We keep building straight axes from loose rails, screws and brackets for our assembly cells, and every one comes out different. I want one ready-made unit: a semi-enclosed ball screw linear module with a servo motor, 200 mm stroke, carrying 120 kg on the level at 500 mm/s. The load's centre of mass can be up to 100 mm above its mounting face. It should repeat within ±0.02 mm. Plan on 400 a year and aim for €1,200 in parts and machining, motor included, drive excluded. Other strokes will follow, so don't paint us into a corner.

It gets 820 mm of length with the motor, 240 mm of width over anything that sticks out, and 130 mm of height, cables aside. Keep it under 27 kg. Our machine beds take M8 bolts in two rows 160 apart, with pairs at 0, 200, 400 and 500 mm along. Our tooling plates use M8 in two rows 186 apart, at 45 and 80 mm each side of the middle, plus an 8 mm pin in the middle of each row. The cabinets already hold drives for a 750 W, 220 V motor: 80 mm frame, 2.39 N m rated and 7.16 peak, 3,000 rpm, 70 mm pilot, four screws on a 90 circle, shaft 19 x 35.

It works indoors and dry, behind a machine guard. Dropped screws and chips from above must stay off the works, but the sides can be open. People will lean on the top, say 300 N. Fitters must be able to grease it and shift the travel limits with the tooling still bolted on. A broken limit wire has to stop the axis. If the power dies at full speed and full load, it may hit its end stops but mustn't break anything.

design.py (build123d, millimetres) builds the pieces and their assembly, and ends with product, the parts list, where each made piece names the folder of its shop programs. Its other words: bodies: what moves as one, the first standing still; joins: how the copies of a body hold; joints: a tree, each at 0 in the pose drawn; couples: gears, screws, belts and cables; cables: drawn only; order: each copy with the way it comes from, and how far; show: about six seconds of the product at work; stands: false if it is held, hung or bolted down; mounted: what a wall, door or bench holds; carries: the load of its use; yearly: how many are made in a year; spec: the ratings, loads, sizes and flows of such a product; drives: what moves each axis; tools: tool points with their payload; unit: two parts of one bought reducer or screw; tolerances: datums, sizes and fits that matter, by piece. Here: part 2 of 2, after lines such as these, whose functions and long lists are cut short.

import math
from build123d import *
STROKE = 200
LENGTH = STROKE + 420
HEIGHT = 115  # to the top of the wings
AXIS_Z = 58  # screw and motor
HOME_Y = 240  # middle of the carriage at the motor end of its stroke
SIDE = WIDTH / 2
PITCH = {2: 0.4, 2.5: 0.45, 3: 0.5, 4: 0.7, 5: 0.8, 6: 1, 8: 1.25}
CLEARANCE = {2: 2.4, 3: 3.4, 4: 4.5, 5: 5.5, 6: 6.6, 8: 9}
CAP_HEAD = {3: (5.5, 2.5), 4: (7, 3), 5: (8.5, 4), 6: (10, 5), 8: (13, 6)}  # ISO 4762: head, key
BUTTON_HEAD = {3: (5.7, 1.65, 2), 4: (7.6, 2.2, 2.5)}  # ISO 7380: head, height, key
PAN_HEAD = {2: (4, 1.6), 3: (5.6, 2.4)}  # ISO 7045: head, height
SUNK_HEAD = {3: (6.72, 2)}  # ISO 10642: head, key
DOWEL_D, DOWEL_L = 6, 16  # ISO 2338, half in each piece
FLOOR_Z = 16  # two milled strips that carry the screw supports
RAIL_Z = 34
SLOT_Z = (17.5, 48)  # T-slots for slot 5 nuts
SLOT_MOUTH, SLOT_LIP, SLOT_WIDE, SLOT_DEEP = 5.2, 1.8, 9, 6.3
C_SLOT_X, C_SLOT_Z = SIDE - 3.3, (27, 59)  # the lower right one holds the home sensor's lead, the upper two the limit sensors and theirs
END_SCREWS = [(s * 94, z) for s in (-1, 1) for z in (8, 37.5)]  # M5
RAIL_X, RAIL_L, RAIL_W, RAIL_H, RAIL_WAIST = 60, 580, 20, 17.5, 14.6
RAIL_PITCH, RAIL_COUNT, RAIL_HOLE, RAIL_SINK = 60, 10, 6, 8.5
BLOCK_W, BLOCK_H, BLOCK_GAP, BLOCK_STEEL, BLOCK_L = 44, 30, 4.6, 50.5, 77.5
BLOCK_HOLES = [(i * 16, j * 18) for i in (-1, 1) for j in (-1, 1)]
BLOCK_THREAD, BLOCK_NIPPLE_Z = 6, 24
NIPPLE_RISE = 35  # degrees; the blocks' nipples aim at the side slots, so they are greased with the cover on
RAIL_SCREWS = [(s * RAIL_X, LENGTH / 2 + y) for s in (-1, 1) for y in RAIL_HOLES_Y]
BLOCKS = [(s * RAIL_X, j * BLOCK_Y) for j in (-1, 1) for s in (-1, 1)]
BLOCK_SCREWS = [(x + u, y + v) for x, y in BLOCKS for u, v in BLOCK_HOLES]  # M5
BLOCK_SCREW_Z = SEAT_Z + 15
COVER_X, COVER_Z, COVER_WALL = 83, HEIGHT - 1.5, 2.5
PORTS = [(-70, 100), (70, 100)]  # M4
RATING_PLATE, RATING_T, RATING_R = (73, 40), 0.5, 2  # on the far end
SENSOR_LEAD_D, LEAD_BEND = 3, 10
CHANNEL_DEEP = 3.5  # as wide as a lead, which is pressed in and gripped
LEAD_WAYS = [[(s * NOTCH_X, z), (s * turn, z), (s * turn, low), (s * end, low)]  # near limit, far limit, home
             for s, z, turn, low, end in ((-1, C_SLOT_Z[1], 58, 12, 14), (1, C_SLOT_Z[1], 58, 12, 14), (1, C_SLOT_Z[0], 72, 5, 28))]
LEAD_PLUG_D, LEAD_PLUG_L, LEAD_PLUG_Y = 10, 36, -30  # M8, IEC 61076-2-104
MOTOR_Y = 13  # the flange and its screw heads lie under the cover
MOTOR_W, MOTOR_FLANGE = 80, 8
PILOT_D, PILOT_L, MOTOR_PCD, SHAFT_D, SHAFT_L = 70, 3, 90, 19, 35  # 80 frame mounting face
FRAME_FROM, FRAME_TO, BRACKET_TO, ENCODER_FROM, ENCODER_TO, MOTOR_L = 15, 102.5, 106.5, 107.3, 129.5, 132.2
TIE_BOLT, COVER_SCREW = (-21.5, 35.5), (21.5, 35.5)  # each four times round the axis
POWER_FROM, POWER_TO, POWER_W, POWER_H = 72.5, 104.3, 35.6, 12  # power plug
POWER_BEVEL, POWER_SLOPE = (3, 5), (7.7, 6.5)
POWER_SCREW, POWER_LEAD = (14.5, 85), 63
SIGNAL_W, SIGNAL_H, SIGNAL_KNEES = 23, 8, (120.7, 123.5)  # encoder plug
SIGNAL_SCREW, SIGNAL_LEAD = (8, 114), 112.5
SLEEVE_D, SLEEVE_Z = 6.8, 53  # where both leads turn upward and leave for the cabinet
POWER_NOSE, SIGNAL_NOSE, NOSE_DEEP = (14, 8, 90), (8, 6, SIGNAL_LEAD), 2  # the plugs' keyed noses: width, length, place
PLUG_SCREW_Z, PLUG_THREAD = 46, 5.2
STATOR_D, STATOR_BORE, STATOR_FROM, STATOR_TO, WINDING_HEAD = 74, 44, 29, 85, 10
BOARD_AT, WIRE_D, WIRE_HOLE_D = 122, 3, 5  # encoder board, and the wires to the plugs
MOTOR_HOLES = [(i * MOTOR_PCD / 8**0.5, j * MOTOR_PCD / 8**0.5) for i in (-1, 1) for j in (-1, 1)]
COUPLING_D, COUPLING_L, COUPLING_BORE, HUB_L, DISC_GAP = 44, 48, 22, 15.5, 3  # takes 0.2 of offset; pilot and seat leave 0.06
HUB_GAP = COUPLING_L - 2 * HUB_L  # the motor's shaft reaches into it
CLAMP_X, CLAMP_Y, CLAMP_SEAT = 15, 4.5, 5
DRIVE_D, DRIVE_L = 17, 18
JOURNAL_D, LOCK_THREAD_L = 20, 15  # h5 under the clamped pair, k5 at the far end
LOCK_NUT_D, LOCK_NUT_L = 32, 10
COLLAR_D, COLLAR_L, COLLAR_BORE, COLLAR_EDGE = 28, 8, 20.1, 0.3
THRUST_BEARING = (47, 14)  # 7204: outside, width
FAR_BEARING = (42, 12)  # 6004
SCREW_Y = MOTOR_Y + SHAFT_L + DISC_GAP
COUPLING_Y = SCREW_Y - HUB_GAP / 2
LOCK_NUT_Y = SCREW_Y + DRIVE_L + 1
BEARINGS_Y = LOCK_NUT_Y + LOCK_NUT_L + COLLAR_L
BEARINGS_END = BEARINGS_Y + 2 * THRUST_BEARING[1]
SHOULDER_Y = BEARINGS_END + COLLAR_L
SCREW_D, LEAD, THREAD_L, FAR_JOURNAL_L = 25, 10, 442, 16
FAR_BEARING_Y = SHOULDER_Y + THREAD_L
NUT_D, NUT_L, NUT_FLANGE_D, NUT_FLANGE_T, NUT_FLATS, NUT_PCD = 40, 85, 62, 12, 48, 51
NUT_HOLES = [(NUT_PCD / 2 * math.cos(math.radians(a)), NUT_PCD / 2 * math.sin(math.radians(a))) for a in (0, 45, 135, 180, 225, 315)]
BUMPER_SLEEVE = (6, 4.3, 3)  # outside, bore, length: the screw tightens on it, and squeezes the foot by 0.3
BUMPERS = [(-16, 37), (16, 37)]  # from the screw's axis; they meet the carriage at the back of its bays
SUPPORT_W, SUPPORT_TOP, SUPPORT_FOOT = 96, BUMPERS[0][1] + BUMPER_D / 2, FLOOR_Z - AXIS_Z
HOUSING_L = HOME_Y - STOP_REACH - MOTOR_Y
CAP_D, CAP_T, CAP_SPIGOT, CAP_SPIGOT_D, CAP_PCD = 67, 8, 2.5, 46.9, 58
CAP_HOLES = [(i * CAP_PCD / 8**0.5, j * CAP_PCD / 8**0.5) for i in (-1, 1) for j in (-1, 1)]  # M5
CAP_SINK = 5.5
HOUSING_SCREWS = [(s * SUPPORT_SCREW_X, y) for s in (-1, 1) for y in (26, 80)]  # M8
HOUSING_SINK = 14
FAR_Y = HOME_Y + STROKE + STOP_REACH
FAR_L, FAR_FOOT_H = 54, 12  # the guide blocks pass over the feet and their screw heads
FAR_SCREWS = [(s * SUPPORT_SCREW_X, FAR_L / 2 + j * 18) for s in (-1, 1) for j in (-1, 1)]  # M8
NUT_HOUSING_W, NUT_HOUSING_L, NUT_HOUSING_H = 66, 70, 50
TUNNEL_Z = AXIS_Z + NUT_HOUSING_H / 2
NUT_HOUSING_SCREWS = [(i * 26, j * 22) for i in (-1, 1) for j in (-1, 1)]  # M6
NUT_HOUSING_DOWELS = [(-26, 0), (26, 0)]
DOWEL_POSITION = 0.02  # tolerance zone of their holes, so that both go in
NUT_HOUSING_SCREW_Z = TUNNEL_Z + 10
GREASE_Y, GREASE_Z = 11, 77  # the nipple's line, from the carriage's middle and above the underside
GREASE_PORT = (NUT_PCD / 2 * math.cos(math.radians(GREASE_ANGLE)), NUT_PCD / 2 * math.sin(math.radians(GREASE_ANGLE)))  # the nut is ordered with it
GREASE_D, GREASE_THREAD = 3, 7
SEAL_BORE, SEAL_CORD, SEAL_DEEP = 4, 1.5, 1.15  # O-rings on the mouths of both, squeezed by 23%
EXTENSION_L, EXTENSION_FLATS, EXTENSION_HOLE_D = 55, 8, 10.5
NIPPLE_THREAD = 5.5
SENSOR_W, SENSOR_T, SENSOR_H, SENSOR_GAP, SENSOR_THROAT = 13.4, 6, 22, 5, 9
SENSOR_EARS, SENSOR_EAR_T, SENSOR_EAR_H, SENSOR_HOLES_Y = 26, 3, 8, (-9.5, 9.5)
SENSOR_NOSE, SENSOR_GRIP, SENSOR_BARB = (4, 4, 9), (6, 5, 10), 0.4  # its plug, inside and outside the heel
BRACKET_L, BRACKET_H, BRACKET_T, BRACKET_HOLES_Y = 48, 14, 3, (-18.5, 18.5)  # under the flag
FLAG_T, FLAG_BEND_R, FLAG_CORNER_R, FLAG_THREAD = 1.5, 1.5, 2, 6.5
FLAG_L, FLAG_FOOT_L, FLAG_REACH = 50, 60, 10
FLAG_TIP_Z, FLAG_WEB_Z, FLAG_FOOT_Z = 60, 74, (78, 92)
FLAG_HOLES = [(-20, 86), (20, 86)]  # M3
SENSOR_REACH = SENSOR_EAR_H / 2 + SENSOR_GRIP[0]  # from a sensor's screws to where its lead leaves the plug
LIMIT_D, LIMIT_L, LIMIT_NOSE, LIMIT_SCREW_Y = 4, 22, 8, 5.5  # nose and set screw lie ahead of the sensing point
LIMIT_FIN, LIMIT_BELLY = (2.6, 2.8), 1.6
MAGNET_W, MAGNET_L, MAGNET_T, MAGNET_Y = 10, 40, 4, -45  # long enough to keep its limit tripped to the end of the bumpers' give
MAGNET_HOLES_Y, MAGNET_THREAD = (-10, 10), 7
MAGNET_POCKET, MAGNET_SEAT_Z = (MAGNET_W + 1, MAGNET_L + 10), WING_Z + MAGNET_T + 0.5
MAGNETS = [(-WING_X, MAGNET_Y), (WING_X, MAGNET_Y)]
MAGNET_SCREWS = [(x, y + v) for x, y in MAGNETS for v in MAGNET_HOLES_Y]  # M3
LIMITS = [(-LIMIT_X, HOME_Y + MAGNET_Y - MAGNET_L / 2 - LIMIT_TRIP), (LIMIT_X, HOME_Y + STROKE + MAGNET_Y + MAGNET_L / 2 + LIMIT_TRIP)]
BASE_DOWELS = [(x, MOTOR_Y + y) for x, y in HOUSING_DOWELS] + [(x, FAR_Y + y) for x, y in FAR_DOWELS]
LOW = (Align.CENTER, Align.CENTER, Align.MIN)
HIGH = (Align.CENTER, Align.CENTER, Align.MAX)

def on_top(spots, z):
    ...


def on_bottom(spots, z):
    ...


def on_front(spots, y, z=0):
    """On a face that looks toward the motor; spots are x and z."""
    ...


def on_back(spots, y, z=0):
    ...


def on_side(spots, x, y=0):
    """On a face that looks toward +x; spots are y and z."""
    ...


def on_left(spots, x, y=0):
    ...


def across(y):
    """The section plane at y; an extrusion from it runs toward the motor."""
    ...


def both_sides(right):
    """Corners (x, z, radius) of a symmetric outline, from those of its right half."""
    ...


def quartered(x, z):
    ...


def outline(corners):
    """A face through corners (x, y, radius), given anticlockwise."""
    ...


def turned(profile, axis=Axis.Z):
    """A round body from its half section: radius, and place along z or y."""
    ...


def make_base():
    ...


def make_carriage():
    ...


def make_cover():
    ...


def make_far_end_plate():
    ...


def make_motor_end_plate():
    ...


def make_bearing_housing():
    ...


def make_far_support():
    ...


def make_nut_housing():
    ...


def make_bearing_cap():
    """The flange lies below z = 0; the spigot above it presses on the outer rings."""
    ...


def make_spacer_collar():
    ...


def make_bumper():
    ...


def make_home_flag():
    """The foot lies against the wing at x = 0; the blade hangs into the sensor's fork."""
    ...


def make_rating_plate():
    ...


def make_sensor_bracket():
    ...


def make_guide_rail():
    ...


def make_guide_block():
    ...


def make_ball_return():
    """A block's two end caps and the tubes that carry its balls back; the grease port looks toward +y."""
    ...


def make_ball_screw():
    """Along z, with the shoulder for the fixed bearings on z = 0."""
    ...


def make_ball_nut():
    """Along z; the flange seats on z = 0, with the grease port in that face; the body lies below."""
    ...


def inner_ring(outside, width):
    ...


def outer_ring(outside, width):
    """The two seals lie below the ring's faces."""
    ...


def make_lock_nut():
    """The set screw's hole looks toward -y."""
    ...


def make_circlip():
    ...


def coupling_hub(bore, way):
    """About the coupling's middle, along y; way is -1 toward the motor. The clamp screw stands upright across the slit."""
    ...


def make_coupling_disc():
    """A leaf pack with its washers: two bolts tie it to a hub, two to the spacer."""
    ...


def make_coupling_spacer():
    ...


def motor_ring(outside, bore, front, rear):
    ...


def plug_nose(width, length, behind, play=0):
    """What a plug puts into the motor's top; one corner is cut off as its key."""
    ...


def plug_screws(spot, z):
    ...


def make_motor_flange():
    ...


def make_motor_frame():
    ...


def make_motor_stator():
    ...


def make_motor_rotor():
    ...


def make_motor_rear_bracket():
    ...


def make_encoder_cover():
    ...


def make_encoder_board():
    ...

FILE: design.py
def make_power_plug():
    half, top = POWER_W / 2, MOTOR_W / 2 + POWER_H
    level, bend = top - POWER_H / 2, SLEEVE_D / 2 + 0.2
    with BuildPart() as plug:
        with BuildSketch(across(-POWER_FROM)):
            add(outline(both_sides([(half, MOTOR_W / 2, 0), (half, top - POWER_BEVEL[1], 0), (half - POWER_BEVEL[0], top, 0)])))
        extrude(amount=POWER_TO - POWER_FROM)
        with BuildSketch(Plane.YZ):
            Polygon((-POWER_TO, top), (-POWER_TO, top - POWER_SLOPE[1]), (POWER_SLOPE[0] - POWER_TO, top), align=None)
        extrude(amount=half, both=True, mode=Mode.SUBTRACT)
        with BuildSketch(Plane.XY.offset(top)):
            with Locations((-half, -POWER_SCREW[1]), (half, -POWER_SCREW[1])):
                SlotCenterToCenter(2 * (half - POWER_SCREW[0]), 6.4)
        extrude(amount=PLUG_SCREW_Z - top, mode=Mode.SUBTRACT)
        with Locations(*plug_screws(POWER_SCREW, top)):
            Hole(CLEARANCE[3] / 2)
        add(plug_nose(*POWER_NOSE))
        with BuildLine(Plane.YZ) as way:
            FilletPolyline((-POWER_FROM, level), (-POWER_LEAD, level), (-POWER_LEAD, SLEEVE_Z), radius=bend)
        with BuildSketch(across(-POWER_FROM)):
            with Locations((0, level)):
                Circle(SLEEVE_D / 2)
        sweep(path=way.line)
    return plug.part


def make_encoder_plug():
    foot, top, half = MOTOR_W / 2, MOTOR_W / 2 + SIGNAL_H, SIGNAL_W / 2
    with BuildPart() as plug:
        with BuildSketch(Plane.YZ):
            Polygon((-MOTOR_L, foot), (-ENCODER_FROM, foot), (-ENCODER_FROM, top - 2), (-ENCODER_FROM - 1, top), (-SIGNAL_KNEES[0], top),
                    (-SIGNAL_KNEES[1], top - 2.5), (-MOTOR_L, foot + 1.5), align=None)
        extrude(amount=half, both=True)
        with BuildSketch(Plane.XZ):
            add(outline(both_sides([(half, foot, 0), (half, top - 2.5, 0), (half - 1.3, top, 0)])))
        extrude(amount=MOTOR_L, mode=Mode.INTERSECT)
        with BuildSketch(Plane.XY.offset(top)):
            with Locations((-half, -SIGNAL_SCREW[1]), (half, -SIGNAL_SCREW[1])):
                SlotCenterToCenter(2 * (half - SIGNAL_SCREW[0]), 4.6)
        extrude(amount=PLUG_SCREW_Z - top, mode=Mode.SUBTRACT)
        with Locations(*plug_screws(SIGNAL_SCREW, top)):
            Hole(CLEARANCE[2] / 2)
        add(plug_nose(*SIGNAL_NOSE))
        with Locations((0, -SIGNAL_LEAD, top)):
            Cylinder(SLEEVE_D / 2, SLEEVE_Z - top, align=LOW)
    return plug.part


# ---------------------------------------------------------------- Bought: sensors, fittings and fasteners

def sensor_nose(play=0):
    """What the plug puts into a sensor's heel; one edge is cut off as its key."""
    deep, thick, wide = SENSOR_NOSE
    with BuildPart() as nose:
        with Locations((SENSOR_EAR_H / 2, 0, SENSOR_W / 2)):
            Box(deep + play, thick + 2 * play, wide + 2 * play, align=(Align.MAX, Align.CENTER, Align.CENTER))
        chamfer(nose.edges().filter_by(Axis.X).group_by(Axis.Z)[0].sort_by(Axis.Y)[0], 1)
    return nose.part


def make_slot_sensor():
    """Its ears lie on z = 0 with their holes on the y axis; the fork points to -x."""
    heel = SENSOR_EAR_H / 2
    with BuildPart() as sensor:
        with BuildSketch():
            RectangleRounded(SENSOR_EAR_H, SENSOR_EARS, 2)
            with Locations(*[(0, y) for y in SENSOR_HOLES_Y]):
                Circle(3.2 / 2, mode=Mode.SUBTRACT)
        extrude(amount=SENSOR_EAR_T)
        with Locations((heel, 0, 0)):
            Box(SENSOR_H, SENSOR_T, SENSOR_W, align=(Align.MAX, Align.CENTER, Align.MIN))
        with Locations((heel - SENSOR_H, 0, SENSOR_W / 2)):
            Box(2 * SENSOR_THROAT, SENSOR_T, SENSOR_GAP, mode=Mode.SUBTRACT)
        add(sensor_nose(0.05), mode=Mode.SUBTRACT)
        with Locations((heel - SENSOR_NOSE[0] / 2 - 0.5, SENSOR_T / 2, SENSOR_W / 2)):  # the latch's window
            Box(2.1, SENSOR_T / 2, 3.2, mode=Mode.SUBTRACT)
    return sensor.part


def make_sensor_plug():
    """Where it sits in the sensor."""
    heel, flank = SENSOR_EAR_H / 2, SENSOR_NOSE[1] / 2
    latch = heel - SENSOR_NOSE[0] / 2 + 0.5
    with BuildPart() as plug:
        add(sensor_nose())
        with Locations((heel, 0, SENSOR_W / 2)):
            Box(*SENSOR_GRIP, align=(Align.MIN, Align.CENTER, Align.CENTER))
        with BuildSketch(Plane.XY.offset(SENSOR_W / 2)):
            Polygon((latch - 2, flank), (latch, flank), (latch, flank + SENSOR_BARB), align=None)
        extrude(amount=1.5, both=True)
    return plug.part


def make_limit_sensor():
    """Along y from its sensing point; the fin stands in the slot's mouth, toward +x, and the lead leaves toward -y."""
    with BuildPart() as sensor:
        with BuildSketch(across(LIMIT_NOSE)):
            Circle(LIMIT_D / 2)
            split(bisect_by=Plane.YZ.offset(-LIMIT_BELLY))
        extrude(amount=LIMIT_L)
        chamfer(sensor.faces().sort_by(Axis.Y)[-1].edges(), 0.3)
        with Locations((0, LIMIT_NOSE - LIMIT_L, 0)):
            Box(LIMIT_FIN[1], LIMIT_L - 2 * (LIMIT_NOSE - LIMIT_SCREW_Y), LIMIT_FIN[0], align=(Align.MIN, Align.MIN, Align.CENTER))
        with Locations(*on_side([(LIMIT_SCREW_Y, 0)], LIMIT_D / 2)):
            Hole(2.5 / 2)
    return sensor.part


def make_limit_magnet():
    """It seats on z = 0."""
    with BuildPart() as magnet:
        Box(MAGNET_W, MAGNET_L, MAGNET_T, align=LOW)
        chamfer(magnet.edges(), 0.3)
        with Locations(*[(0, y, MAGNET_T) for y in MAGNET_HOLES_Y]):
            CounterSinkHole(CLEARANCE[3] / 2, SUNK_HEAD[3][0] / 2, counter_sink_angle=90)
    return magnet.part


def make_lead_plug():
    """The lead enters at z = 0; sleeve, grip, coupling ring and the M8 nose round three pins follow."""
    ring, nose, tip = LEAD_PLUG_D / 2, LEAD_PLUG_L - 7, LEAD_PLUG_L
    with BuildPart() as plug:
        add(turned([(0, 0), (2.5, 0), (3, 8), (4.5, 10), (4.5, nose - 7), (ring, nose - 6.5), (ring, nose - 0.5), (ring - 0.5, nose),
                    (4, nose), (4, tip - 0.5), (3.5, tip), (2.8, tip), (2.8, nose), (0, nose)]))
        with Locations((-1.7, 0, nose), (1.7, 0, nose), (0, 1.7, nose)):  # their pattern is the key
            Cylinder(0.5, 6, align=LOW)
    return plug.part


def make_grease_extension():
    """Its shoulder seats on z = 0."""
    with BuildPart() as extension:
        Cylinder(6 / 2, NIPPLE_THREAD, align=HIGH)
        chamfer(extension.edges().group_by(Axis.Z)[0], 0.6)
        with BuildSketch():
            RegularPolygon(EXTENSION_FLATS / 2, 6, major_radius=False)
        extrude(amount=EXTENSION_L)
        with Locations((0, 0, EXTENSION_L)):
            CounterBoreHole(GREASE_D / 2, 6 / 2, GREASE_THREAD)
    return extension.part


def make_grease_seal():
    with BuildPart() as seal:
        Torus((SEAL_BORE + SEAL_CORD) / 2, SEAL_CORD / 2)
    return seal.part


def make_bumper_sleeve():
    outside, bore, length = BUMPER_SLEEVE
    with BuildPart() as sleeve:
        Cylinder(outside / 2, length, align=LOW)
        Hole(bore / 2)
    return sleeve.part


def make_slot_nut():
    """Slot 5, M3; its shoulders lie on z = 0 and the slot runs along y."""
    with BuildPart() as nut:
        with BuildSketch(across(7.5)):
            add(outline(both_sides([(2.7, -3.7, 0), (4, -2.4, 0), (4, 0, 0), (2.4, 0, 0), (2.4, 0.8, 0)])))
        extrude(amount=11.5)
        with Locations((0, 5.9, -3.5)):  # the sprung ball
            Sphere(1)
        Hole(3 / 2)
    return nut.part


def grease_nipple(lean):
    """DIN 71412, M6: straight, or leaning toward +x."""
    flats, body, knee, out = (9, 8, 4.5, 5) if lean else (7, 3, 3, 0)
    with BuildPart() as nipple:
        Cylinder(6 / 2, NIPPLE_THREAD, align=HIGH)
        chamfer(nipple.edges().group_by(Axis.Z)[0], 0.6)
        with BuildSketch():
            RegularPolygon(flats / 2, 6, major_radius=False)
        extrude(amount=body)
        with Locations(Location((0, 0, knee), (0, lean, 0))):
            add(turned([(0, -0.5), (3, -0.5), (3, out), (2.45, out + 1.4), (2.45, out + 2.8), (3.25, out + 3.8), (3.25, out + 4.9), (1.6, out + 7.5), (0, out + 7.5)]))
    return nipple.part


def shank(d, length):
    tip = min(0.6, 0.12 * d)
    return [(0, -length), (d / 2 - tip, -length), (d / 2, tip - length), (d / 2, 0)]


def hex_key(flats, depth):
    with BuildPart() as key:
        with BuildSketch():
            RegularPolygon(flats / 2, 6, major_radius=False)
        extrude(amount=-depth)
    return key.part


def cap_screw(d, length):
    head, key = CAP_HEAD[d]
    with BuildPart() as screw:
        add(turned([*shank(d, length), (head / 2, 0), (head / 2, 0.9 * d), (0.45 * head, d), (0, d)]))
        with Locations((0, 0, d)):
            add(hex_key(key, 0.55 * d), mode=Mode.SUBTRACT)
    return screw.part


def domed_screw(d, length, head, height, rim):
    with BuildPart() as screw:
        add(turned([*shank(d, length), (head / 2, 0), (head / 2, rim), (0, rim)]))
        with BuildSketch(Plane.XZ):
            with BuildLine():
                Polyline((head / 2, rim), (0, rim), (0, height), (0.25 * head, height))
                RadiusArc((0.25 * head, height), (head / 2, rim), 0.6 * head)
            make_face()
        revolve(axis=Axis.Z)
    return screw.part


def button_screw(d, length):
    head, height, key = BUTTON_HEAD[d]
    with BuildPart() as screw:
        add(domed_screw(d, length, head, height, 0.15 * height))
        with Locations((0, 0, height)):
            add(hex_key(key, 0.6 * height), mode=Mode.SUBTRACT)
    return screw.part


def pan_screw(d, length):
    head, height = PAN_HEAD[d]
    with BuildPart() as screw:
        add(domed_screw(d, length, head, height, 0.4 * height))
        with Locations(*[Location((0, 0, height), (0, 0, a)) for a in (45, 135)]):
            Box(d, 0.22 * d, 0.55 * height, align=HIGH, mode=Mode.SUBTRACT)
    return screw.part


def sunk_screw(d, length):
    head, key = SUNK_HEAD[d]
    with BuildPart() as screw:
        add(turned([*shank(d, length)[:-1], (d / 2, (d - head) / 2), (head / 2, 0), (0, 0)]))
        add(hex_key(key, 0.4 * d), mode=Mode.SUBTRACT)
    return screw.part


def set_screw(d, length):
    with BuildPart() as screw:
        add(turned([*shank(d, length), (0, 0)]))
        add(hex_key(d / 2, d / 2), mode=Mode.SUBTRACT)
    return screw.part


def make_dowel():
    with BuildPart() as dowel:
        Cylinder(DOWEL_D / 2, DOWEL_L, align=LOW)
        chamfer(dowel.edges().filter_by(GeomType.CIRCLE), 0.6)
    return dowel.part


def on_axis(y):
    """On the screw's axis, with a piece's z toward the far end and its -y upward."""
    return Location((0, y, AXIS_Z), (-90, 0, 0))


def on_block_end(x, y):
    """The grease port of the block at x, y, with a piece's x outward and upward."""
    rise = math.copysign(NIPPLE_RISE if x > 0 else 180 - NIPPLE_RISE, -y)
    return Location((x, y + math.copysign(BLOCK_L / 2, y), RAIL_Z + BLOCK_NIPPLE_Z), (math.copysign(90, -y), 0, rise))


if __name__ == "__main__":
    rail, block, ball_return, dowel = make_guide_rail(), make_guide_block(), make_ball_return(), make_dowel()
    collar, bumper, slot_nut, seal = make_spacer_collar(), make_bumper(), make_slot_nut(), make_grease_seal()
    sleeve, lead_plug, disc = make_bumper_sleeve(), make_lead_plug(), make_coupling_disc()
    limit_sensor, limit_screw, magnet, magnet_screw = make_limit_sensor(), set_screw(2.5, 4), make_limit_magnet(), sunk_screw(3, 10)
    thrust_inner, thrust_outer, block_nipple = inner_ring(*THRUST_BEARING), outer_ring(*THRUST_BEARING), grease_nipple(45)
    m3x6, m3x8, m4x16, m5x16, m5x20, m5x40 = (cap_screw(*size) for size in ((3, 6), (3, 8), (4, 16), (5, 16), (5, 20), (5, 40)))
    m6x20, m6x25, m8x25, m8x90 = (cap_screw(*size) for size in ((6, 20), (6, 25), (8, 25), (8, 90)))
    button_m3x6, button_m4x12 = button_screw(3, 6), button_screw(4, 12)
    tie_bolt, encoder_screw, power_screw, signal_screw = cap_screw(4, ENCODER_FROM - MOTOR_FLANGE - 1), pan_screw(3, 16), pan_screw(3, 10), pan_screw(2, 10)

    home = Location((0, HOME_Y, 0))
    motor = Location((0, MOTOR_Y, AXIS_Z))
    far = Location((0, FAR_Y, AXIS_Z))
    nut_housing = Location((0, HOME_Y, AXIS_Z))
    coupling = Location((0, COUPLING_Y, AXIS_Z))
    grease = on_left([(GREASE_Y, GREASE_Z)], -NUT_HOUSING_W / 2, HOME_Y)[0]
    seals = [Location((GREASE_PORT[0], GREASE_Y, NUT_HOUSING_H / 2)), *on_back([GREASE_PORT], NUT_HOUSING_L / 2)]
    bracket = Location((SIDE, HOME_Y, SLOT_Z[1]), (0, 90, 0))
    limits = [Location((x, y, C_SLOT_Z[1]), (0, 180 * (x < 0), 0)) for x, y in LIMITS]
    blocks = [home * Location((x, y, RAIL_Z), (0, 0, 180 * (y < 0))) for x, y in BLOCKS]
    bumpers = on_back(BUMPERS, MOTOR_Y + HOUSING_L, AXIS_Z) + on_front(BUMPERS, FAR_Y, AXIS_Z)
    thrust = [on_axis(BEARINGS_Y + k * THRUST_BEARING[1]) for k in (0, 1)]
    clamp_y = HUB_GAP / 2 + HUB_L - CLAMP_Y

    assembly = Compound(children=[
        Location() * make_base(),  # Base-1
        Location() * make_cover(),  # Cover-1
        Location() * make_motor_end_plate(),  # Motor end plate-1
        Location((0, LENGTH, 0), (0, 0, 180)) * make_far_end_plate(),  # Far end plate-1
        on_axis(LENGTH) * make_rating_plate(),  # Rating plate-1
        *[place * m5x16 for place in on_front(END_SCREWS, 5.2) + on_back(END_SCREWS, LENGTH - 5.2)],  # End plate screw
        *[place * m4x16 for place in on_front(PORTS, 4.2) + on_back(PORTS, LENGTH - 4.2)],  # Cover screw
        *[Location((s * RAIL_X, LENGTH / 2, RAIL_Z)) * rail for s in (-1, 1)],  # Guide rail
        *[place * m5x20 for place in on_top(RAIL_SCREWS, RAIL_Z + RAIL_H - RAIL_SINK)],  # Rail screw
        *[place * dowel for place in on_top(BASE_DOWELS, FLOOR_Z - DOWEL_L / 2)],  # Support dowel

        motor * make_bearing_housing(),  # Bearing housing-1
        *[motor * place * m8x90 for place in on_top(HOUSING_SCREWS, SUPPORT_TOP - HOUSING_SINK)],  # Housing screw
        *[place * thrust_outer for place in thrust],  # Thrust bearing outer ring
        on_axis(BEARINGS_Y - CAP_SPIGOT) * make_bearing_cap(),  # Bearing cap-1
        *[motor * place * m5x40 for place in on_back(CAP_HOLES, HOUSING_L - CAP_SINK)],  # Bearing cap screw
        far * make_far_support(),  # Far support-1
        *[far * place * m8x25 for place in on_top(FAR_SCREWS, SUPPORT_FOOT + FAR_FOOT_H)],  # Far support screw
        on_axis(FAR_BEARING_Y) * outer_ring(*FAR_BEARING),  # Far bearing outer ring-1
        *[place * bumper for place in bumpers],  # Bumper
        *[place * sleeve for place in bumpers],  # Bumper sleeve
        *[place * Pos(0, 0, BUMPER_SLEEVE[2]) * button_m4x12 for place in bumpers],  # Bumper screw

        on_axis(SHOULDER_Y) * make_ball_screw(),  # Ball screw-1
        *[place * thrust_inner for place in thrust],  # Thrust bearing inner ring
        *[on_axis(y) * collar for y in (BEARINGS_END, BEARINGS_Y - COLLAR_L)],  # Spacer collar
        on_axis(LOCK_NUT_Y) * make_lock_nut(),  # Lock nut-1
        Location((0, LOCK_NUT_Y + LOCK_NUT_L / 2, AXIS_Z + JOURNAL_D / 2 + 5)) * set_screw(4, 5),  # Lock nut set screw-1
        on_axis(FAR_BEARING_Y) * inner_ring(*FAR_BEARING),  # Far bearing inner ring-1
        on_axis(FAR_BEARING_Y + FAR_BEARING[1]) * make_circlip(),  # Circlip-1
        coupling * coupling_hub(SHAFT_D, -1),  # Coupling motor hub-1
        *[coupling * Pos(0, way * (HUB_GAP - DISC_GAP) / 2, 0) * disc for way in (-1, 1)],  # Coupling disc
        coupling * make_coupling_spacer(),  # Coupling spacer-1
        coupling * coupling_hub(DRIVE_D, 1),  # Coupling screw hub-1
        *[coupling * Pos(CLAMP_X, y, CLAMP_SEAT) * m4x16 for y in (-clamp_y, clamp_y)],  # Clamp screw

        home * make_carriage(),  # Carriage-1
        *[place * block for place in blocks],  # Guide block
        *[place * ball_return for place in blocks],  # Ball return
        *[home * on_block_end(x, y) * block_nipple for x, y in BLOCKS],  # Block nipple
        *[home * place * m5x20 for place in on_top(BLOCK_SCREWS, BLOCK_SCREW_Z)],  # Block screw
        nut_housing * make_nut_housing(),  # Nut housing-1
        *[home * place * m6x20 for place in on_top(NUT_HOUSING_SCREWS, NUT_HOUSING_SCREW_Z)],  # Nut housing screw
        *[home * place * dowel for place in on_top(NUT_HOUSING_DOWELS, TUNNEL_Z - DOWEL_L / 2)],  # Nut housing dowel
        on_axis(HOME_Y + NUT_HOUSING_L / 2) * make_ball_nut(),  # Ball nut-1
        *[nut_housing * place * m6x25 for place in on_back(NUT_HOLES, NUT_HOUSING_L / 2 + NUT_FLANGE_T)],  # Nut screw
        *[nut_housing * place * Pos(0, 0, -SEAL_DEEP / 2) * seal for place in seals],  # Grease seal
        grease * make_grease_extension(),  # Grease extension-1
        grease * Pos(0, 0, EXTENSION_L) * grease_nipple(0),  # Nut nipple-1
        home * Pos(SIDE, 0, 0) * make_home_flag(),  # Home flag-1
        *[place * button_m3x6 for place in on_side(FLAG_HOLES, SIDE + FLAG_T, HOME_Y)],  # Home flag screw
        *[home * place * magnet for place in on_bottom(MAGNETS, MAGNET_SEAT_Z)],  # Limit magnet
        *[home * place * magnet_screw for place in on_bottom(MAGNET_SCREWS, MAGNET_SEAT_Z - MAGNET_T)],  # Limit magnet screw

        bracket * make_sensor_bracket(),  # Sensor bracket-1
        *[bracket * Pos(0, y, -SLOT_LIP) * Rot(0, 0, 180 * (y < 0)) * slot_nut for y in BRACKET_HOLES_Y],  # Slot nut
        *[bracket * Pos(0, y, BRACKET_T) * m3x8 for y in BRACKET_HOLES_Y],  # Bracket screw
        bracket * Pos(0, 0, BRACKET_T) * make_slot_sensor(),  # Home sensor-1
        *[bracket * Pos(0, y, BRACKET_T + SENSOR_EAR_T) * m3x6 for y in SENSOR_HOLES_Y],  # Home sensor screw
        bracket * Pos(0, 0, BRACKET_T) * make_sensor_plug(),  # Sensor plug-1
        *[place * limit_sensor for place in limits],  # Limit sensor
        *[place * on_side([(LIMIT_SCREW_Y, 0)], LIMIT_D / 2)[0] * limit_screw for place in limits],  # Limit sensor screw
        *[place * lead_plug for place in on_front([(way[-1][0], LEAD_PLUG_D / 2) for way in LEAD_WAYS], LEAD_PLUG_Y)],  # Lead plug

        motor * make_motor_flange(),  # Motor flange-1
        motor * make_motor_frame(),  # Motor frame-1
        motor * make_motor_stator(),  # Motor stator-1
        motor * make_motor_rotor(),  # Motor rotor-1
        motor * motor_ring(47, 20.1, FRAME_FROM - 14, FRAME_FROM),  # Motor front bearing-1
        motor * motor_ring(32, 15.1, BRACKET_TO - 8.9, BRACKET_TO),  # Motor rear bearing-1
        motor * make_motor_rear_bracket(),  # Motor rear bracket-1
        motor * make_encoder_cover(),  # Encoder cover-1
        motor * make_encoder_board(),  # Encoder board-1
        *[motor * place * tie_bolt for place in on_front(quartered(*TIE_BOLT), -ENCODER_FROM)],  # Motor tie bolt
        *[motor * place * encoder_screw for place in on_front(quartered(*COVER_SCREW), -ENCODER_TO)],  # Encoder cover screw
        motor * make_power_plug(),  # Power plug-1
        motor * make_encoder_plug(),  # Encoder plug-1
        *[motor * place * power_screw for place in plug_screws(POWER_SCREW, PLUG_SCREW_Z)],  # Power plug screw
        *[motor * place * signal_screw for place in plug_screws(SIGNAL_SCREW, PLUG_SCREW_Z)],  # Encoder plug screw
        *[motor * place * m5x20 for place in on_front(MOTOR_HOLES, -MOTOR_FLANGE)],  # Motor screw
    ])


# ---------------------------------------------------------------- The product

def copies(piece, last, first=1):
    return [f"{piece}-{k}" for k in range(first, last + 1)]


def put(names, way, travel):
    return {"put": [names] if isinstance(names, str) else names, "from": way, "travel": travel}


def thread(d, start, end, male=False, pitch=None):
    return {"male": male, "d": d, "pitch": pitch or PITCH[d], "from": list(start), "to": list(end)}


def made(folder, material, finish):
    return {"folder": folder, "material": material, "finish": finish}


def unit(name, material, finish, grams, *threads):
    return {"bought": name, "material": material, "finish": finish, "grams": grams, **({"threads": list(threads)} if threads else {})}


def screw(size, finish="blackened steel"):
    return {"bought": size, "finish": finish}


UP, DOWN, RIGHT, LEFT, FRONT, BACK = [0, 0, 1], [0, 0, -1], [1, 0, 0], [-1, 0, 0], [0, -1, 0], [0, 1, 0]
PROFILE, PLATE_ALLOY, ANODISED, MOTOR_PAINT = "aluminium 6063-T6", "aluminium 6061-T6", "#eceef0 anodised aluminium", "#f0f0ec paint"
MOTOR = "AC servo motor 750 W 220 V 5.1 A, 2.39 N m at 3000 rpm, 80 frame, 17 bit encoder"
GUIDE = f"profile rail and carriage 20, standard, two blocks, {RAIL_L} long, 17.8 kN"
BALL_SCREW = f"ball screw and nut 25 x 10, C7, preloaded, thread {THREAD_L} long, grease port in the flange's seat, 29 kN"
THRUST = "angular contact ball bearing 7204 B, 20 x 47 x 14, sealed, paired back to back with light preload"
COUPLING = "double disc clamp coupling 44 x 48, bores 19 and 17, 12 N m"
SENSOR = "slot photo sensor, T shape, 5 mm gap, 5 to 24 V DC 15 mA, NPN, with keyed socket"
LIMIT_SENSOR = "Hall sensor for a 4 mm round slot, with lead, 10 to 30 V DC 10 mA, NPN, normally closed, opens at 15 mT, IP67"
MOTOR_TORQUE, MOTOR_PEAK, MOTOR_RPM, EFFICIENCY = 2.39, 7.16, 3000, 0.853
NEWTONS_PER_NM = 2 * math.pi * EFFICIENCY / (LEAD / 1000)
PAYLOAD_KG = 120
STOP_NEWTONS = 10000  # the most that a pair of bumpers passes on

MOTOR_PARTS = [*[f"{name}-1" for name in ("Motor flange", "Motor frame", "Motor stator", "Motor rotor", "Motor front bearing", "Motor rear bearing", "Motor rear bracket",
                                          "Encoder cover", "Encoder board")],
               *copies("Motor tie bolt", 4), *copies("Encoder cover screw", 4)]
COUPLING_PARTS = ["Coupling motor hub-1", "Coupling disc-1", "Coupling spacer-1", "Coupling disc-2", "Coupling screw hub-1"]


def clamp_thread(way):
    y = way * (HUB_GAP / 2 + HUB_L - CLAMP_Y)
    return thread(4, (CLAMP_X, y, -0.6), (CLAMP_X, y, -14))


def plug_threads(d, spot):
    return [thread(d, (s * spot[0], -spot[1], MOTOR_W / 2), (s * spot[0], -spot[1], MOTOR_W / 2 - PLUG_THREAD)) for s in (-1, 1)]


def dowel_holes(spots, face, way):
    """Their tolerances; they go into the face at this height, upward if way is 1."""
    return {"features": [{"at": [x, y, face + way * DOWEL_L / 4], "size": "H7", "position": DOWEL_POSITION} for x, y in spots]}


def sensor_lead(way, *points):
    """From its sensor along a C-slot, through the end plate's notch and channel, to its plug."""
    (_, z), (turn, _), (_, low), (end, _) = way
    side, y = math.copysign(1, turn), CHANNEL_DEEP - SENSOR_LEAD_D / 2
    slot, step, inward = side * C_SLOT_X, side * LEAD_BEND, [-side, 0, 0]
    through = [*points, ([slot, y + LEAD_BEND, z], FRONT), ([slot - step, y, z], inward), ([turn + step, y, z], inward),
               ([turn, y, z - LEAD_BEND], DOWN), ([turn, y, low + LEAD_BEND], DOWN), ([turn - step, y, low], inward), ([end + step, y, low], inward),
               ([end, y - LEAD_BEND, low], FRONT), ([end, LEAD_PLUG_Y, LEAD_PLUG_D / 2], FRONT)]
    return {"d": SENSOR_LEAD_D, "finish": "dark grey plastic", "through": [["frame", at, heading] for at, heading in through]}


def limit_lead(way, x, y):
    return sensor_lead(way, ([x, y + LIMIT_NOSE - LIMIT_L, C_SLOT_Z[1]], FRONT))


def home_lead(way):
    """It is pressed into its C-slot through the mouth, under the flag."""
    x, z = SIDE + BRACKET_T + SENSOR_W / 2, C_SLOT_Z[0]
    return sensor_lead(way, ([x, HOME_Y, SLOT_Z[1] - SENSOR_REACH], DOWN), ([x - 6, HOME_Y - 9.5, z], [-0.6, -0.8, 0]), ([C_SLOT_X, HOME_Y - 28, z], FRONT))


def motor_wires(*points):
    """points: how far behind the flange face, how high above the axis, and the heading there."""
    return {"d": WIRE_D, "finish": "light grey plastic", "through": [["frame", [0, MOTOR_Y - behind, AXIS_Z + z], heading] for behind, z, heading in points]}


product = {
    "name": "Semi-enclosed ball screw linear module 202, stroke 200",
    "yearly": 400,
    "pieces": {
        "Base": made("base", PROFILE, ANODISED),
        "Cover": made("cover", PROFILE, ANODISED),
        "Carriage": made("carriage", PROFILE, ANODISED),
        "Motor end plate": made("motor_end_plate", PLATE_ALLOY, ANODISED),
        "Far end plate": made("far_end_plate", PLATE_ALLOY, ANODISED),
        "Bearing housing": made("bearing_housing", PLATE_ALLOY, ANODISED),
        "Far support": made("far_support", PLATE_ALLOY, ANODISED),
        "Nut housing": made("nut_housing", PLATE_ALLOY, ANODISED),
        "Bearing cap": made("bearing_cap", "steel C45", "blackened steel"),
        "Spacer collar": made("spacer_collar", "steel C45", "blackened steel"),

        "Bumper": made("bumper", "TPU", "#d9902a plastic"),
        "Home flag": made("home_flag", "steel DC01", "zinc steel"),
        "Sensor bracket": made("sensor_bracket", "steel DC01", "zinc steel"),
        "Rating plate": made("rating_plate", "aluminium 5052-H32", ANODISED),

        "Guide rail": unit(GUIDE, "bearing steel", "ground steel", 1280),
        "Guide block": unit(GUIDE, "bearing steel", "ground steel", 265, *[thread(5, (x, y, BLOCK_H), (x, y, BLOCK_H - BLOCK_THREAD)) for x, y in BLOCK_HOLES]),
        "Ball return": unit(GUIDE, "acetal (POM)", "#1f8a5c plastic", 35, thread(6, (0, BLOCK_L / 2, BLOCK_NIPPLE_Z), (0, BLOCK_L / 2 - 8, BLOCK_NIPPLE_Z))),
        "Ball screw": unit(BALL_SCREW, "bearing steel", "bright steel", 1700, thread(SCREW_D, (0, 0, 0), (0, 0, THREAD_L), True, LEAD),
                           thread(JOURNAL_D, (0, 0, SCREW_Y + DRIVE_L - SHOULDER_Y), (0, 0, SCREW_Y + DRIVE_L + LOCK_THREAD_L - SHOULDER_Y), True, 1)),
        "Ball nut": unit(BALL_SCREW, "bearing steel", "grey steel", 572, thread(SCREW_D, (0, 0, NUT_FLANGE_T - NUT_L + 1), (0, 0, NUT_FLANGE_T - 1), pitch=LEAD)),
        "Thrust bearing inner ring": unit(THRUST, "bearing steel", "ground steel", 33),
        "Thrust bearing outer ring": unit(THRUST, "bearing steel", "ground steel", 77),
        "Far bearing inner ring": {"bought": "BEARING 6004"},
        "Far bearing outer ring": {"bought": "BEARING 6004"},
        "Lock nut": unit("precision bearing lock nut M20x1, 32 x 10, for a set screw", "steel", "blackened steel", 35,
                         thread(JOURNAL_D, (0, 0, 0), (0, 0, LOCK_NUT_L), pitch=1), thread(4, (0, -LOCK_NUT_D / 2, LOCK_NUT_L / 2), (0, -JOURNAL_D / 2, LOCK_NUT_L / 2))),
        "Circlip": unit("shaft circlip DIN 471 20 x 1.2, groove 19 x 1.3", "spring steel", "blackened spring steel", 1.3),
        "Coupling motor hub": unit(COUPLING, "aluminium", "aluminium", 48, clamp_thread(-1)),
        "Coupling screw hub": unit(COUPLING, "aluminium", "aluminium", 50, clamp_thread(1)),
        "Coupling spacer": unit(COUPLING, "aluminium", "aluminium", 34),
        "Coupling disc": unit(COUPLING, "stainless steel", "stainless steel", 9),

        "Motor flange": unit(MOTOR, "aluminium", MOTOR_PAINT, 190),
        "Motor frame": unit(MOTOR, "aluminium", MOTOR_PAINT, 290, *plug_threads(3, POWER_SCREW)),
        "Motor stator": unit(MOTOR, "steel and copper", "copper", 1090),
        "Motor rotor": unit(MOTOR, "steel", "bright steel", 700),
        "Motor front bearing": unit(MOTOR, "bearing steel", "ground steel", 105),
        "Motor rear bearing": unit(MOTOR, "bearing steel", "ground steel", 30),
        "Motor rear bracket": unit(MOTOR, "aluminium", MOTOR_PAINT, 60),
        "Encoder cover": unit(MOTOR, "PBT-GF30", "#f0f0ec plastic", 45, *plug_threads(2, SIGNAL_SCREW)),
        "Encoder board": unit(MOTOR, "FR4", "green plastic", 12),
        "Motor tie bolt": unit(MOTOR, "steel", "zinc steel", 10),
        "Encoder cover screw": unit(MOTOR, "steel", "zinc steel", 1.2),
        "Power plug": unit("servo motor power plug, keyed, screw-on, 4 poles, 250 V 6 A, 18 A for 3 s", "PBT-GF30", "#f0f0ec plastic", 14),
        "Encoder plug": unit("servo encoder plug, keyed, screw-on, 6 poles, 30 V 1.5 A", "PBT-GF30", "#f0f0ec plastic", 5),

        "Home sensor": unit(SENSOR, "PBT-GF30", "#e8e8e4 plastic", 4),
        "Limit sensor": unit(LIMIT_SENSOR, "PBT-GF30", "black plastic", 0.5, thread(2.5, (LIMIT_D / 2, LIMIT_SCREW_Y, 0), (-LIMIT_BELLY, LIMIT_SCREW_Y, 0))),
        "Limit magnet": unit("block magnet 40 x 10 x 4, NdFeB N42, magnetised through its thickness, two countersunk holes for M3", "neodymium magnet", "nickel", 11),
        "Sensor plug": unit("sensor plug, keyed and latching, 3 crimp contacts, 50 V 1 A", "pa66", "#e8e8e4 plastic", 0.5),
        "Lead plug": unit("moulded cable plug M8 A, 3 pins, straight, 60 V 3 A, IP67", "TPU and brass", "black plastic", 5),
        "Slot nut": unit("sprung-ball slot nut M3 for a 5 mm T-slot", "mild steel", "zinc steel", 2.6, thread(3, (0, 0, 0.8), (0, 0, -3.7))),
        "Bumper sleeve": unit("steel round spacer M4 x 3, plain, outside 6", "mild steel", "zinc steel", 0.3),
        "Grease seal": {"bought": "ORING 4x1.5", "material": "rubber NBR"},
        "Grease extension": unit("lubricating nipple extension M6 male to M6 female, hexagon 8, 55 long", "zinc steel", "zinc steel", 20,
                                 thread(6, (0, 0, -NIPPLE_THREAD), (0, 0, 0), True), thread(6, (0, 0, EXTENSION_L), (0, 0, EXTENSION_L - GREASE_THREAD))),
        "Nut nipple": unit("cone head lubricating nipple M6, straight", "zinc steel", "zinc steel", 3.1, thread(6, (0, 0, -NIPPLE_THREAD), (0, 0, 0), True)),
        "Block nipple": unit("cone head lubricating nipple M6, 45 degrees", "zinc steel", "zinc steel", 6, thread(6, (0, 0, -NIPPLE_THREAD), (0, 0, 0), True)),

        # Screws that turn with the spindle, ride on the carriage or hold a bumper are set with medium threadlocker, the grease fittings with thread sealant.
        "End plate screw": screw("ISO4762 M5x16"),
        "Cover screw": screw("ISO4762 M4x16"),
        "Rail screw": screw("ISO4762 M5x20"),
        "Block screw": screw("ISO4762 M5x20"),
        "Motor screw": screw("ISO4762 M5x20"),
        "Housing screw": screw("ISO4762 M8x90"),
        "Bearing cap screw": screw("ISO4762 M5x40"),
        "Far support screw": screw("ISO4762 M8x25"),
        "Nut housing screw": screw("ISO4762 M6x20"),
        "Nut screw": screw("ISO4762 M6x25"),
        "Clamp screw": screw("ISO4762 M4x16"),
        "Lock nut set screw": screw("ISO4026 M4x5"),  # a brass pad on its tip spares the thread
        "Bumper screw": screw("ISO7380 M4x12"),
        "Home flag screw": screw("ISO7380 M3x6"),
        "Limit magnet screw": screw("ISO10642 M3x10"),
        "Bracket screw": screw("ISO4762 M3x8"),
        "Home sensor screw": screw("ISO4762 M3x6"),
        "Limit sensor screw": screw("ISO4026 M2.5x4"),
        "Power plug screw": screw("ISO7045 M3x10", "zinc steel"),
        "Encoder plug screw": screw("ISO7045 M2x10", "zinc steel"),
        "Support dowel": {"bought": "ISO2338 6x16"},
        "Nut housing dowel": {"bought": "ISO2338 6x16"},
    },
    "bodies": {
        "frame": ["Base-1"],
        "carriage": ["Carriage-1", "Nut housing-1", "Ball nut-1", "Grease extension-1", "Nut nipple-1", "Home flag-1", *copies("Guide block", 4), *copies("Ball return", 4),
                     *copies("Block nipple", 4), *copies("Block screw", 16), *copies("Nut housing screw", 4), *copies("Nut housing dowel", 2), *copies("Nut screw", 6),
                     *copies("Home flag screw", 2), *copies("Limit magnet", 2), *copies("Limit magnet screw", 4), *copies("Grease seal", 2)],
        "spindle": ["Ball screw-1", "Motor rotor-1", "Lock nut-1", "Lock nut set screw-1", "Far bearing inner ring-1", "Circlip-1", *COUPLING_PARTS,
                    *copies("Thrust bearing inner ring", 2), *copies("Spacer collar", 2), *copies("Clamp screw", 2)],
    },
    "joins": [
        # The dowels are m6 in H7, a light drive fit and no true press
        *[[dowel, "Base-1", "press"] for dowel in copies("Support dowel", 4)],
        *[[dowel, "Nut housing-1", "press"] for dowel in copies("Nut housing dowel", 2)],
        ["Coupling motor hub-1", "Motor rotor-1", "clamp"],
        ["Coupling screw hub-1", "Ball screw-1", "clamp"],
        ["Circlip-1", "Ball screw-1", "snap"],
        ["Sensor plug-1", "Home sensor-1", "snap"],
        ["Rating plate-1", "Far end plate-1", "glue"],
    ],
    "tolerances": {
        "Carriage": dowel_holes(NUT_HOUSING_DOWELS, TUNNEL_Z, 1),
        "Nut housing": dowel_holes(NUT_HOUSING_DOWELS, NUT_HOUSING_H / 2, -1),
    },
    # The range is the controller's. A limit trips 2 beyond each end of it, and leaves 13 to the bumpers: 1 for 2 ms of delay, 8 to brake, 4 to spare.
    "joints": [
        {"name": "travel", "type": "slide", "on": "frame", "moves": "carriage", "at": [0, HOME_Y, AXIS_Z], "axis": BACK, "range": [0, STROKE]},
        {"name": "spindle", "type": "hinge", "on": "frame", "moves": "spindle", "at": [0, BEARINGS_Y + THRUST_BEARING[1], AXIS_Z], "axis": BACK},
    ],
    "couples": [{"follows": "spindle", "drive": "travel", "ratio": -360 / LEAD, "between": ["Ball screw-1", "Ball nut-1"], "unit": True}],
    # A ball screw doesn't lock itself and the motor has no brake, so the axis is for level use.
    # With the payload, rotor and screw it moves as 240 kg: rated thrust gives 5 m/s2, and peak thrust stops it from full speed in 8 mm.
    "drives": [{"joint": "travel", "by": ["Motor stator-1", "Motor rotor-1"], "rated": round(MOTOR_TORQUE * NEWTONS_PER_NM), "peak": round(MOTOR_PEAK * NEWTONS_PER_NM),
                "speed": MOTOR_RPM / 60 * LEAD, "brake": False}],
    "tools": [{"on": "Carriage-1", "at": [0, HOME_Y, HEIGHT], "payload_kg": PAYLOAD_KG}],
    # The servo drive, the 24 V supply and the stop button stand in the machine's cabinet.
    # The stop button gives a category 1 stop (IEC 60204-1): the drive brakes at peak torque, in 8 mm and 31 ms, and a safety relay opens its safe torque off inputs after 0.1 s.
    # A limit brakes the axis in the same way. On an alarm or a loss of power the drive's dynamic brake shorts the windings.
    # The drive guards the motor against overload by its current limit and thermal model.
    # Motor rail: three phases of 220 V from the drive, 5.1 A rated and 15 A peak; power plug (U, V, W, earth), stator.
    # The plug earths the motor's frame; the motor screws, the dowels and the threads, masked in anodising, carry the earth on to housing, base and rails.
    # Encoder rail: 5 V, 0.2 A from the drive; encoder plug (5 V, 0 V, data pair, battery pair), encoder board.
    # Sensor rail: 24 V, 35 mA, fused at 1 A in the cabinet; each sensor has a finished lead of its own with an M8 plug: pin 1 +24 V, pin 3 0 V, pin 4 signal.
    # Lead plugs 1 and 2: near and far limit, to the drive's overtravel inputs; they conduct until the magnet comes, so a broken lead stops the axis. Lead plug 3: home input.
    # A limit is set from outside, anywhere along its slot, with the cover and the payload on; its lead slides through the end plate's notch.
    "cables": [
        motor_wires((POWER_NOSE[2], STATOR_D / 2 - 3, UP), (POWER_NOSE[2], MOTOR_W / 2 - NOSE_DEEP, UP)),
        motor_wires((BOARD_AT, 22, BACK), (SIGNAL_LEAD, 32, UP), (SIGNAL_LEAD, MOTOR_W / 2 - NOSE_DEEP, UP)),
        limit_lead(LEAD_WAYS[0], *LIMITS[0]),
        limit_lead(LEAD_WAYS[1], *LIMITS[1]),
        home_lead(LEAD_WAYS[2]),
    ],
    "order": [
        {"put": ["Base-1"]},
        put(copies("Support dowel", 2), UP, 20),
        put(copies("Guide rail", 2), UP, 60),
        put(copies("Rail screw", 20), UP, 40),
        put("Motor end plate-1", FRONT, 30),
        put(copies("End plate screw", 4), FRONT, 25),
        *[step for k in range(1, 5) for step in (
            {"group": f"block {k}", "steps": [
                {"put": [f"Guide block-{k}", f"Ball return-{k}"]},
                put(f"Block nipple-{k}", FRONT if k < 3 else BACK, 15)]},
            put(f"@block {k}", BACK, 500))],
        {"group": "fixed support", "steps": [
            {"put": ["Bearing housing-1"]},
            put(["Thrust bearing outer ring-2", "Thrust bearing inner ring-2"], FRONT, 110),
            put(["Thrust bearing outer ring-1", "Thrust bearing inner ring-1"], FRONT, 100),
            put("Bearing cap-1", FRONT, 85),
            put(copies("Bearing cap screw", 4), BACK, 50),
            put(copies("Bumper", 2), BACK, 15),
            put(copies("Bumper sleeve", 2), BACK, 35),
            put(copies("Bumper screw", 2), BACK, 45)]},
        put("@fixed support", UP, 100),
        put(copies("Housing screw", 4), UP, 100),
        {"group": "nut block", "steps": [
            {"put": ["Nut housing-1"]},
            put(copies("Nut housing dowel", 2), UP, 15),
            put("Grease seal-1", UP, 10),
            put("Grease seal-2", BACK, 10)]},
        {"group": "slider", "steps": [
            {"put": ["Carriage-1"]},
            put(copies("Limit magnet", 2), DOWN, 20),
            put(copies("Limit magnet screw", 4), DOWN, 25),
            put("@nut block", DOWN, 40),
            put(copies("Nut housing screw", 4), UP, 40),
            put("Grease extension-1", LEFT, 80),
            put("Nut nipple-1", LEFT, 25)]},
        put("@slider", UP, 80),
        put(copies("Block screw", 16), UP, 55),
        {"group": "screw drive", "steps": [
            {"put": ["Ball screw-1", "Ball nut-1"]},
            put("Spacer collar-1", FRONT, 80)]},
        put("@screw drive", BACK, 570),  # through the nut housing into the thrust bearings; its free end then lies on a setting block
        put("Spacer collar-2", FRONT, 95),
        put("Lock nut-1", FRONT, 85),
        put("Lock nut set screw-1", UP, 45),
        put(copies("Nut screw", 6), BACK, 80),  # tightened here, with the carriage at home, by a long straight driver from the open far end
        put(["Far bearing inner ring-1", "Far bearing outer ring-1"], BACK, 25),
        put("Circlip-1", BACK, 10),
        {"group": "floating support", "steps": [
            {"put": ["Far support-1"]},
            put(copies("Bumper", 4, 3), FRONT, 15),
            put(copies("Bumper sleeve", 4, 3), FRONT, 35),
            put(copies("Bumper screw", 4, 3), FRONT, 45)]},
        put("@floating support", BACK, 90),
        put(copies("Support dowel", 4, 3), UP, 30),
        put(copies("Far support screw", 4), UP, 40),
        put(copies("Slot nut", 2), BACK, 410),
        put("Sensor bracket-1", RIGHT, 15),
        put(copies("Bracket screw", 2), RIGHT, 15),
        put("Home sensor-1", RIGHT, 15),
        put(copies("Home sensor screw", 2), RIGHT, 20),
        put("Sensor plug-1", DOWN, 10),
        put("Limit sensor-1", FRONT, 190),
        put("Limit sensor-2", FRONT, 430),
        put("Limit sensor screw-1", LEFT, 10),
        put("Limit sensor screw-2", RIGHT, 10),
        put(copies("Lead plug", 3), UP, 20),  # each lead is then pressed into its open channel
        put("Home flag-1", UP, 60),
        put(copies("Home flag screw", 2), RIGHT, 15),
        put("Far end plate-1", BACK, 20),
        put(copies("End plate screw", 8, 5), BACK, 25),
        put("Rating plate-1", BACK, 10),
        put(COUPLING_PARTS, FRONT, 75),
        put(MOTOR_PARTS, FRONT, 55),
        put(copies("Motor screw", 4), FRONT, 150),
        put(copies("Clamp screw", 2), UP, 60),
        put(["Power plug-1", "Encoder plug-1"], UP, 20),
        put([*copies("Power plug screw", 2), *copies("Encoder plug screw", 2)], UP, 20),
        put("Cover-1", UP, 40),
        put(copies("Cover screw", 2), FRONT, 25),
        put(copies("Cover screw", 4, 3), BACK, 25),
    ],
    "show": [
        {"move": {"travel": STROKE}, "seconds": 1.2},
        {"move": {"travel": 0.75 * STROKE}, "seconds": 0.6},
        {"move": {"travel": 0.5 * STROKE}, "seconds": 0.6},
        {"move": {"travel": 0.25 * STROKE}, "seconds": 0.6},
        {"move": {"travel": 0}, "seconds": 0.6},
        {"move": {"travel": STROKE}, "seconds": 1.2},
        {"move": {"travel": 0}, "seconds": 1.2},
    ],
    "carries": [{"on": ["Carriage-1"], "newtons": round(PAYLOAD_KG * 9.81)}],
    "stands": False,
    "mounted": ["Base-1"],  # bolted to the machine, whose guard keeps hands from the open side slots
    "spec": {
        "grams": 23000,
        "size": [None, LENGTH + RATING_T + MOTOR_L - MOTOR_Y, HEIGHT],
        "volts": 220,
        "watts": 750,
        "loads": [
            {"on": "Carriage-1", "newtons": round(MOTOR_PEAK * NEWTONS_PER_NM), "way": BACK, "at": [0, HOME_Y, HEIGHT]},
            {"on": "Far support-1", "newtons": STOP_NEWTONS, "way": BACK, "at": [0, FAR_Y, AXIS_Z + BUMPERS[0][1]]},
            {"on": "Bearing housing-1", "newtons": STOP_NEWTONS, "way": FRONT, "at": [0, MOTOR_Y + HOUSING_L, AXIS_Z + BUMPERS[0][1]]},
            {"on": "Cover-1", "newtons": 300, "way": DOWN, "at": [0, LENGTH / 2, COVER_Z]},
            {"on": "Home flag-1", "newtons": 100, "way": LEFT, "at": [SIDE + FLAG_REACH, HOME_Y, FLAG_TIP_Z + 4]},
        ],
    },
}
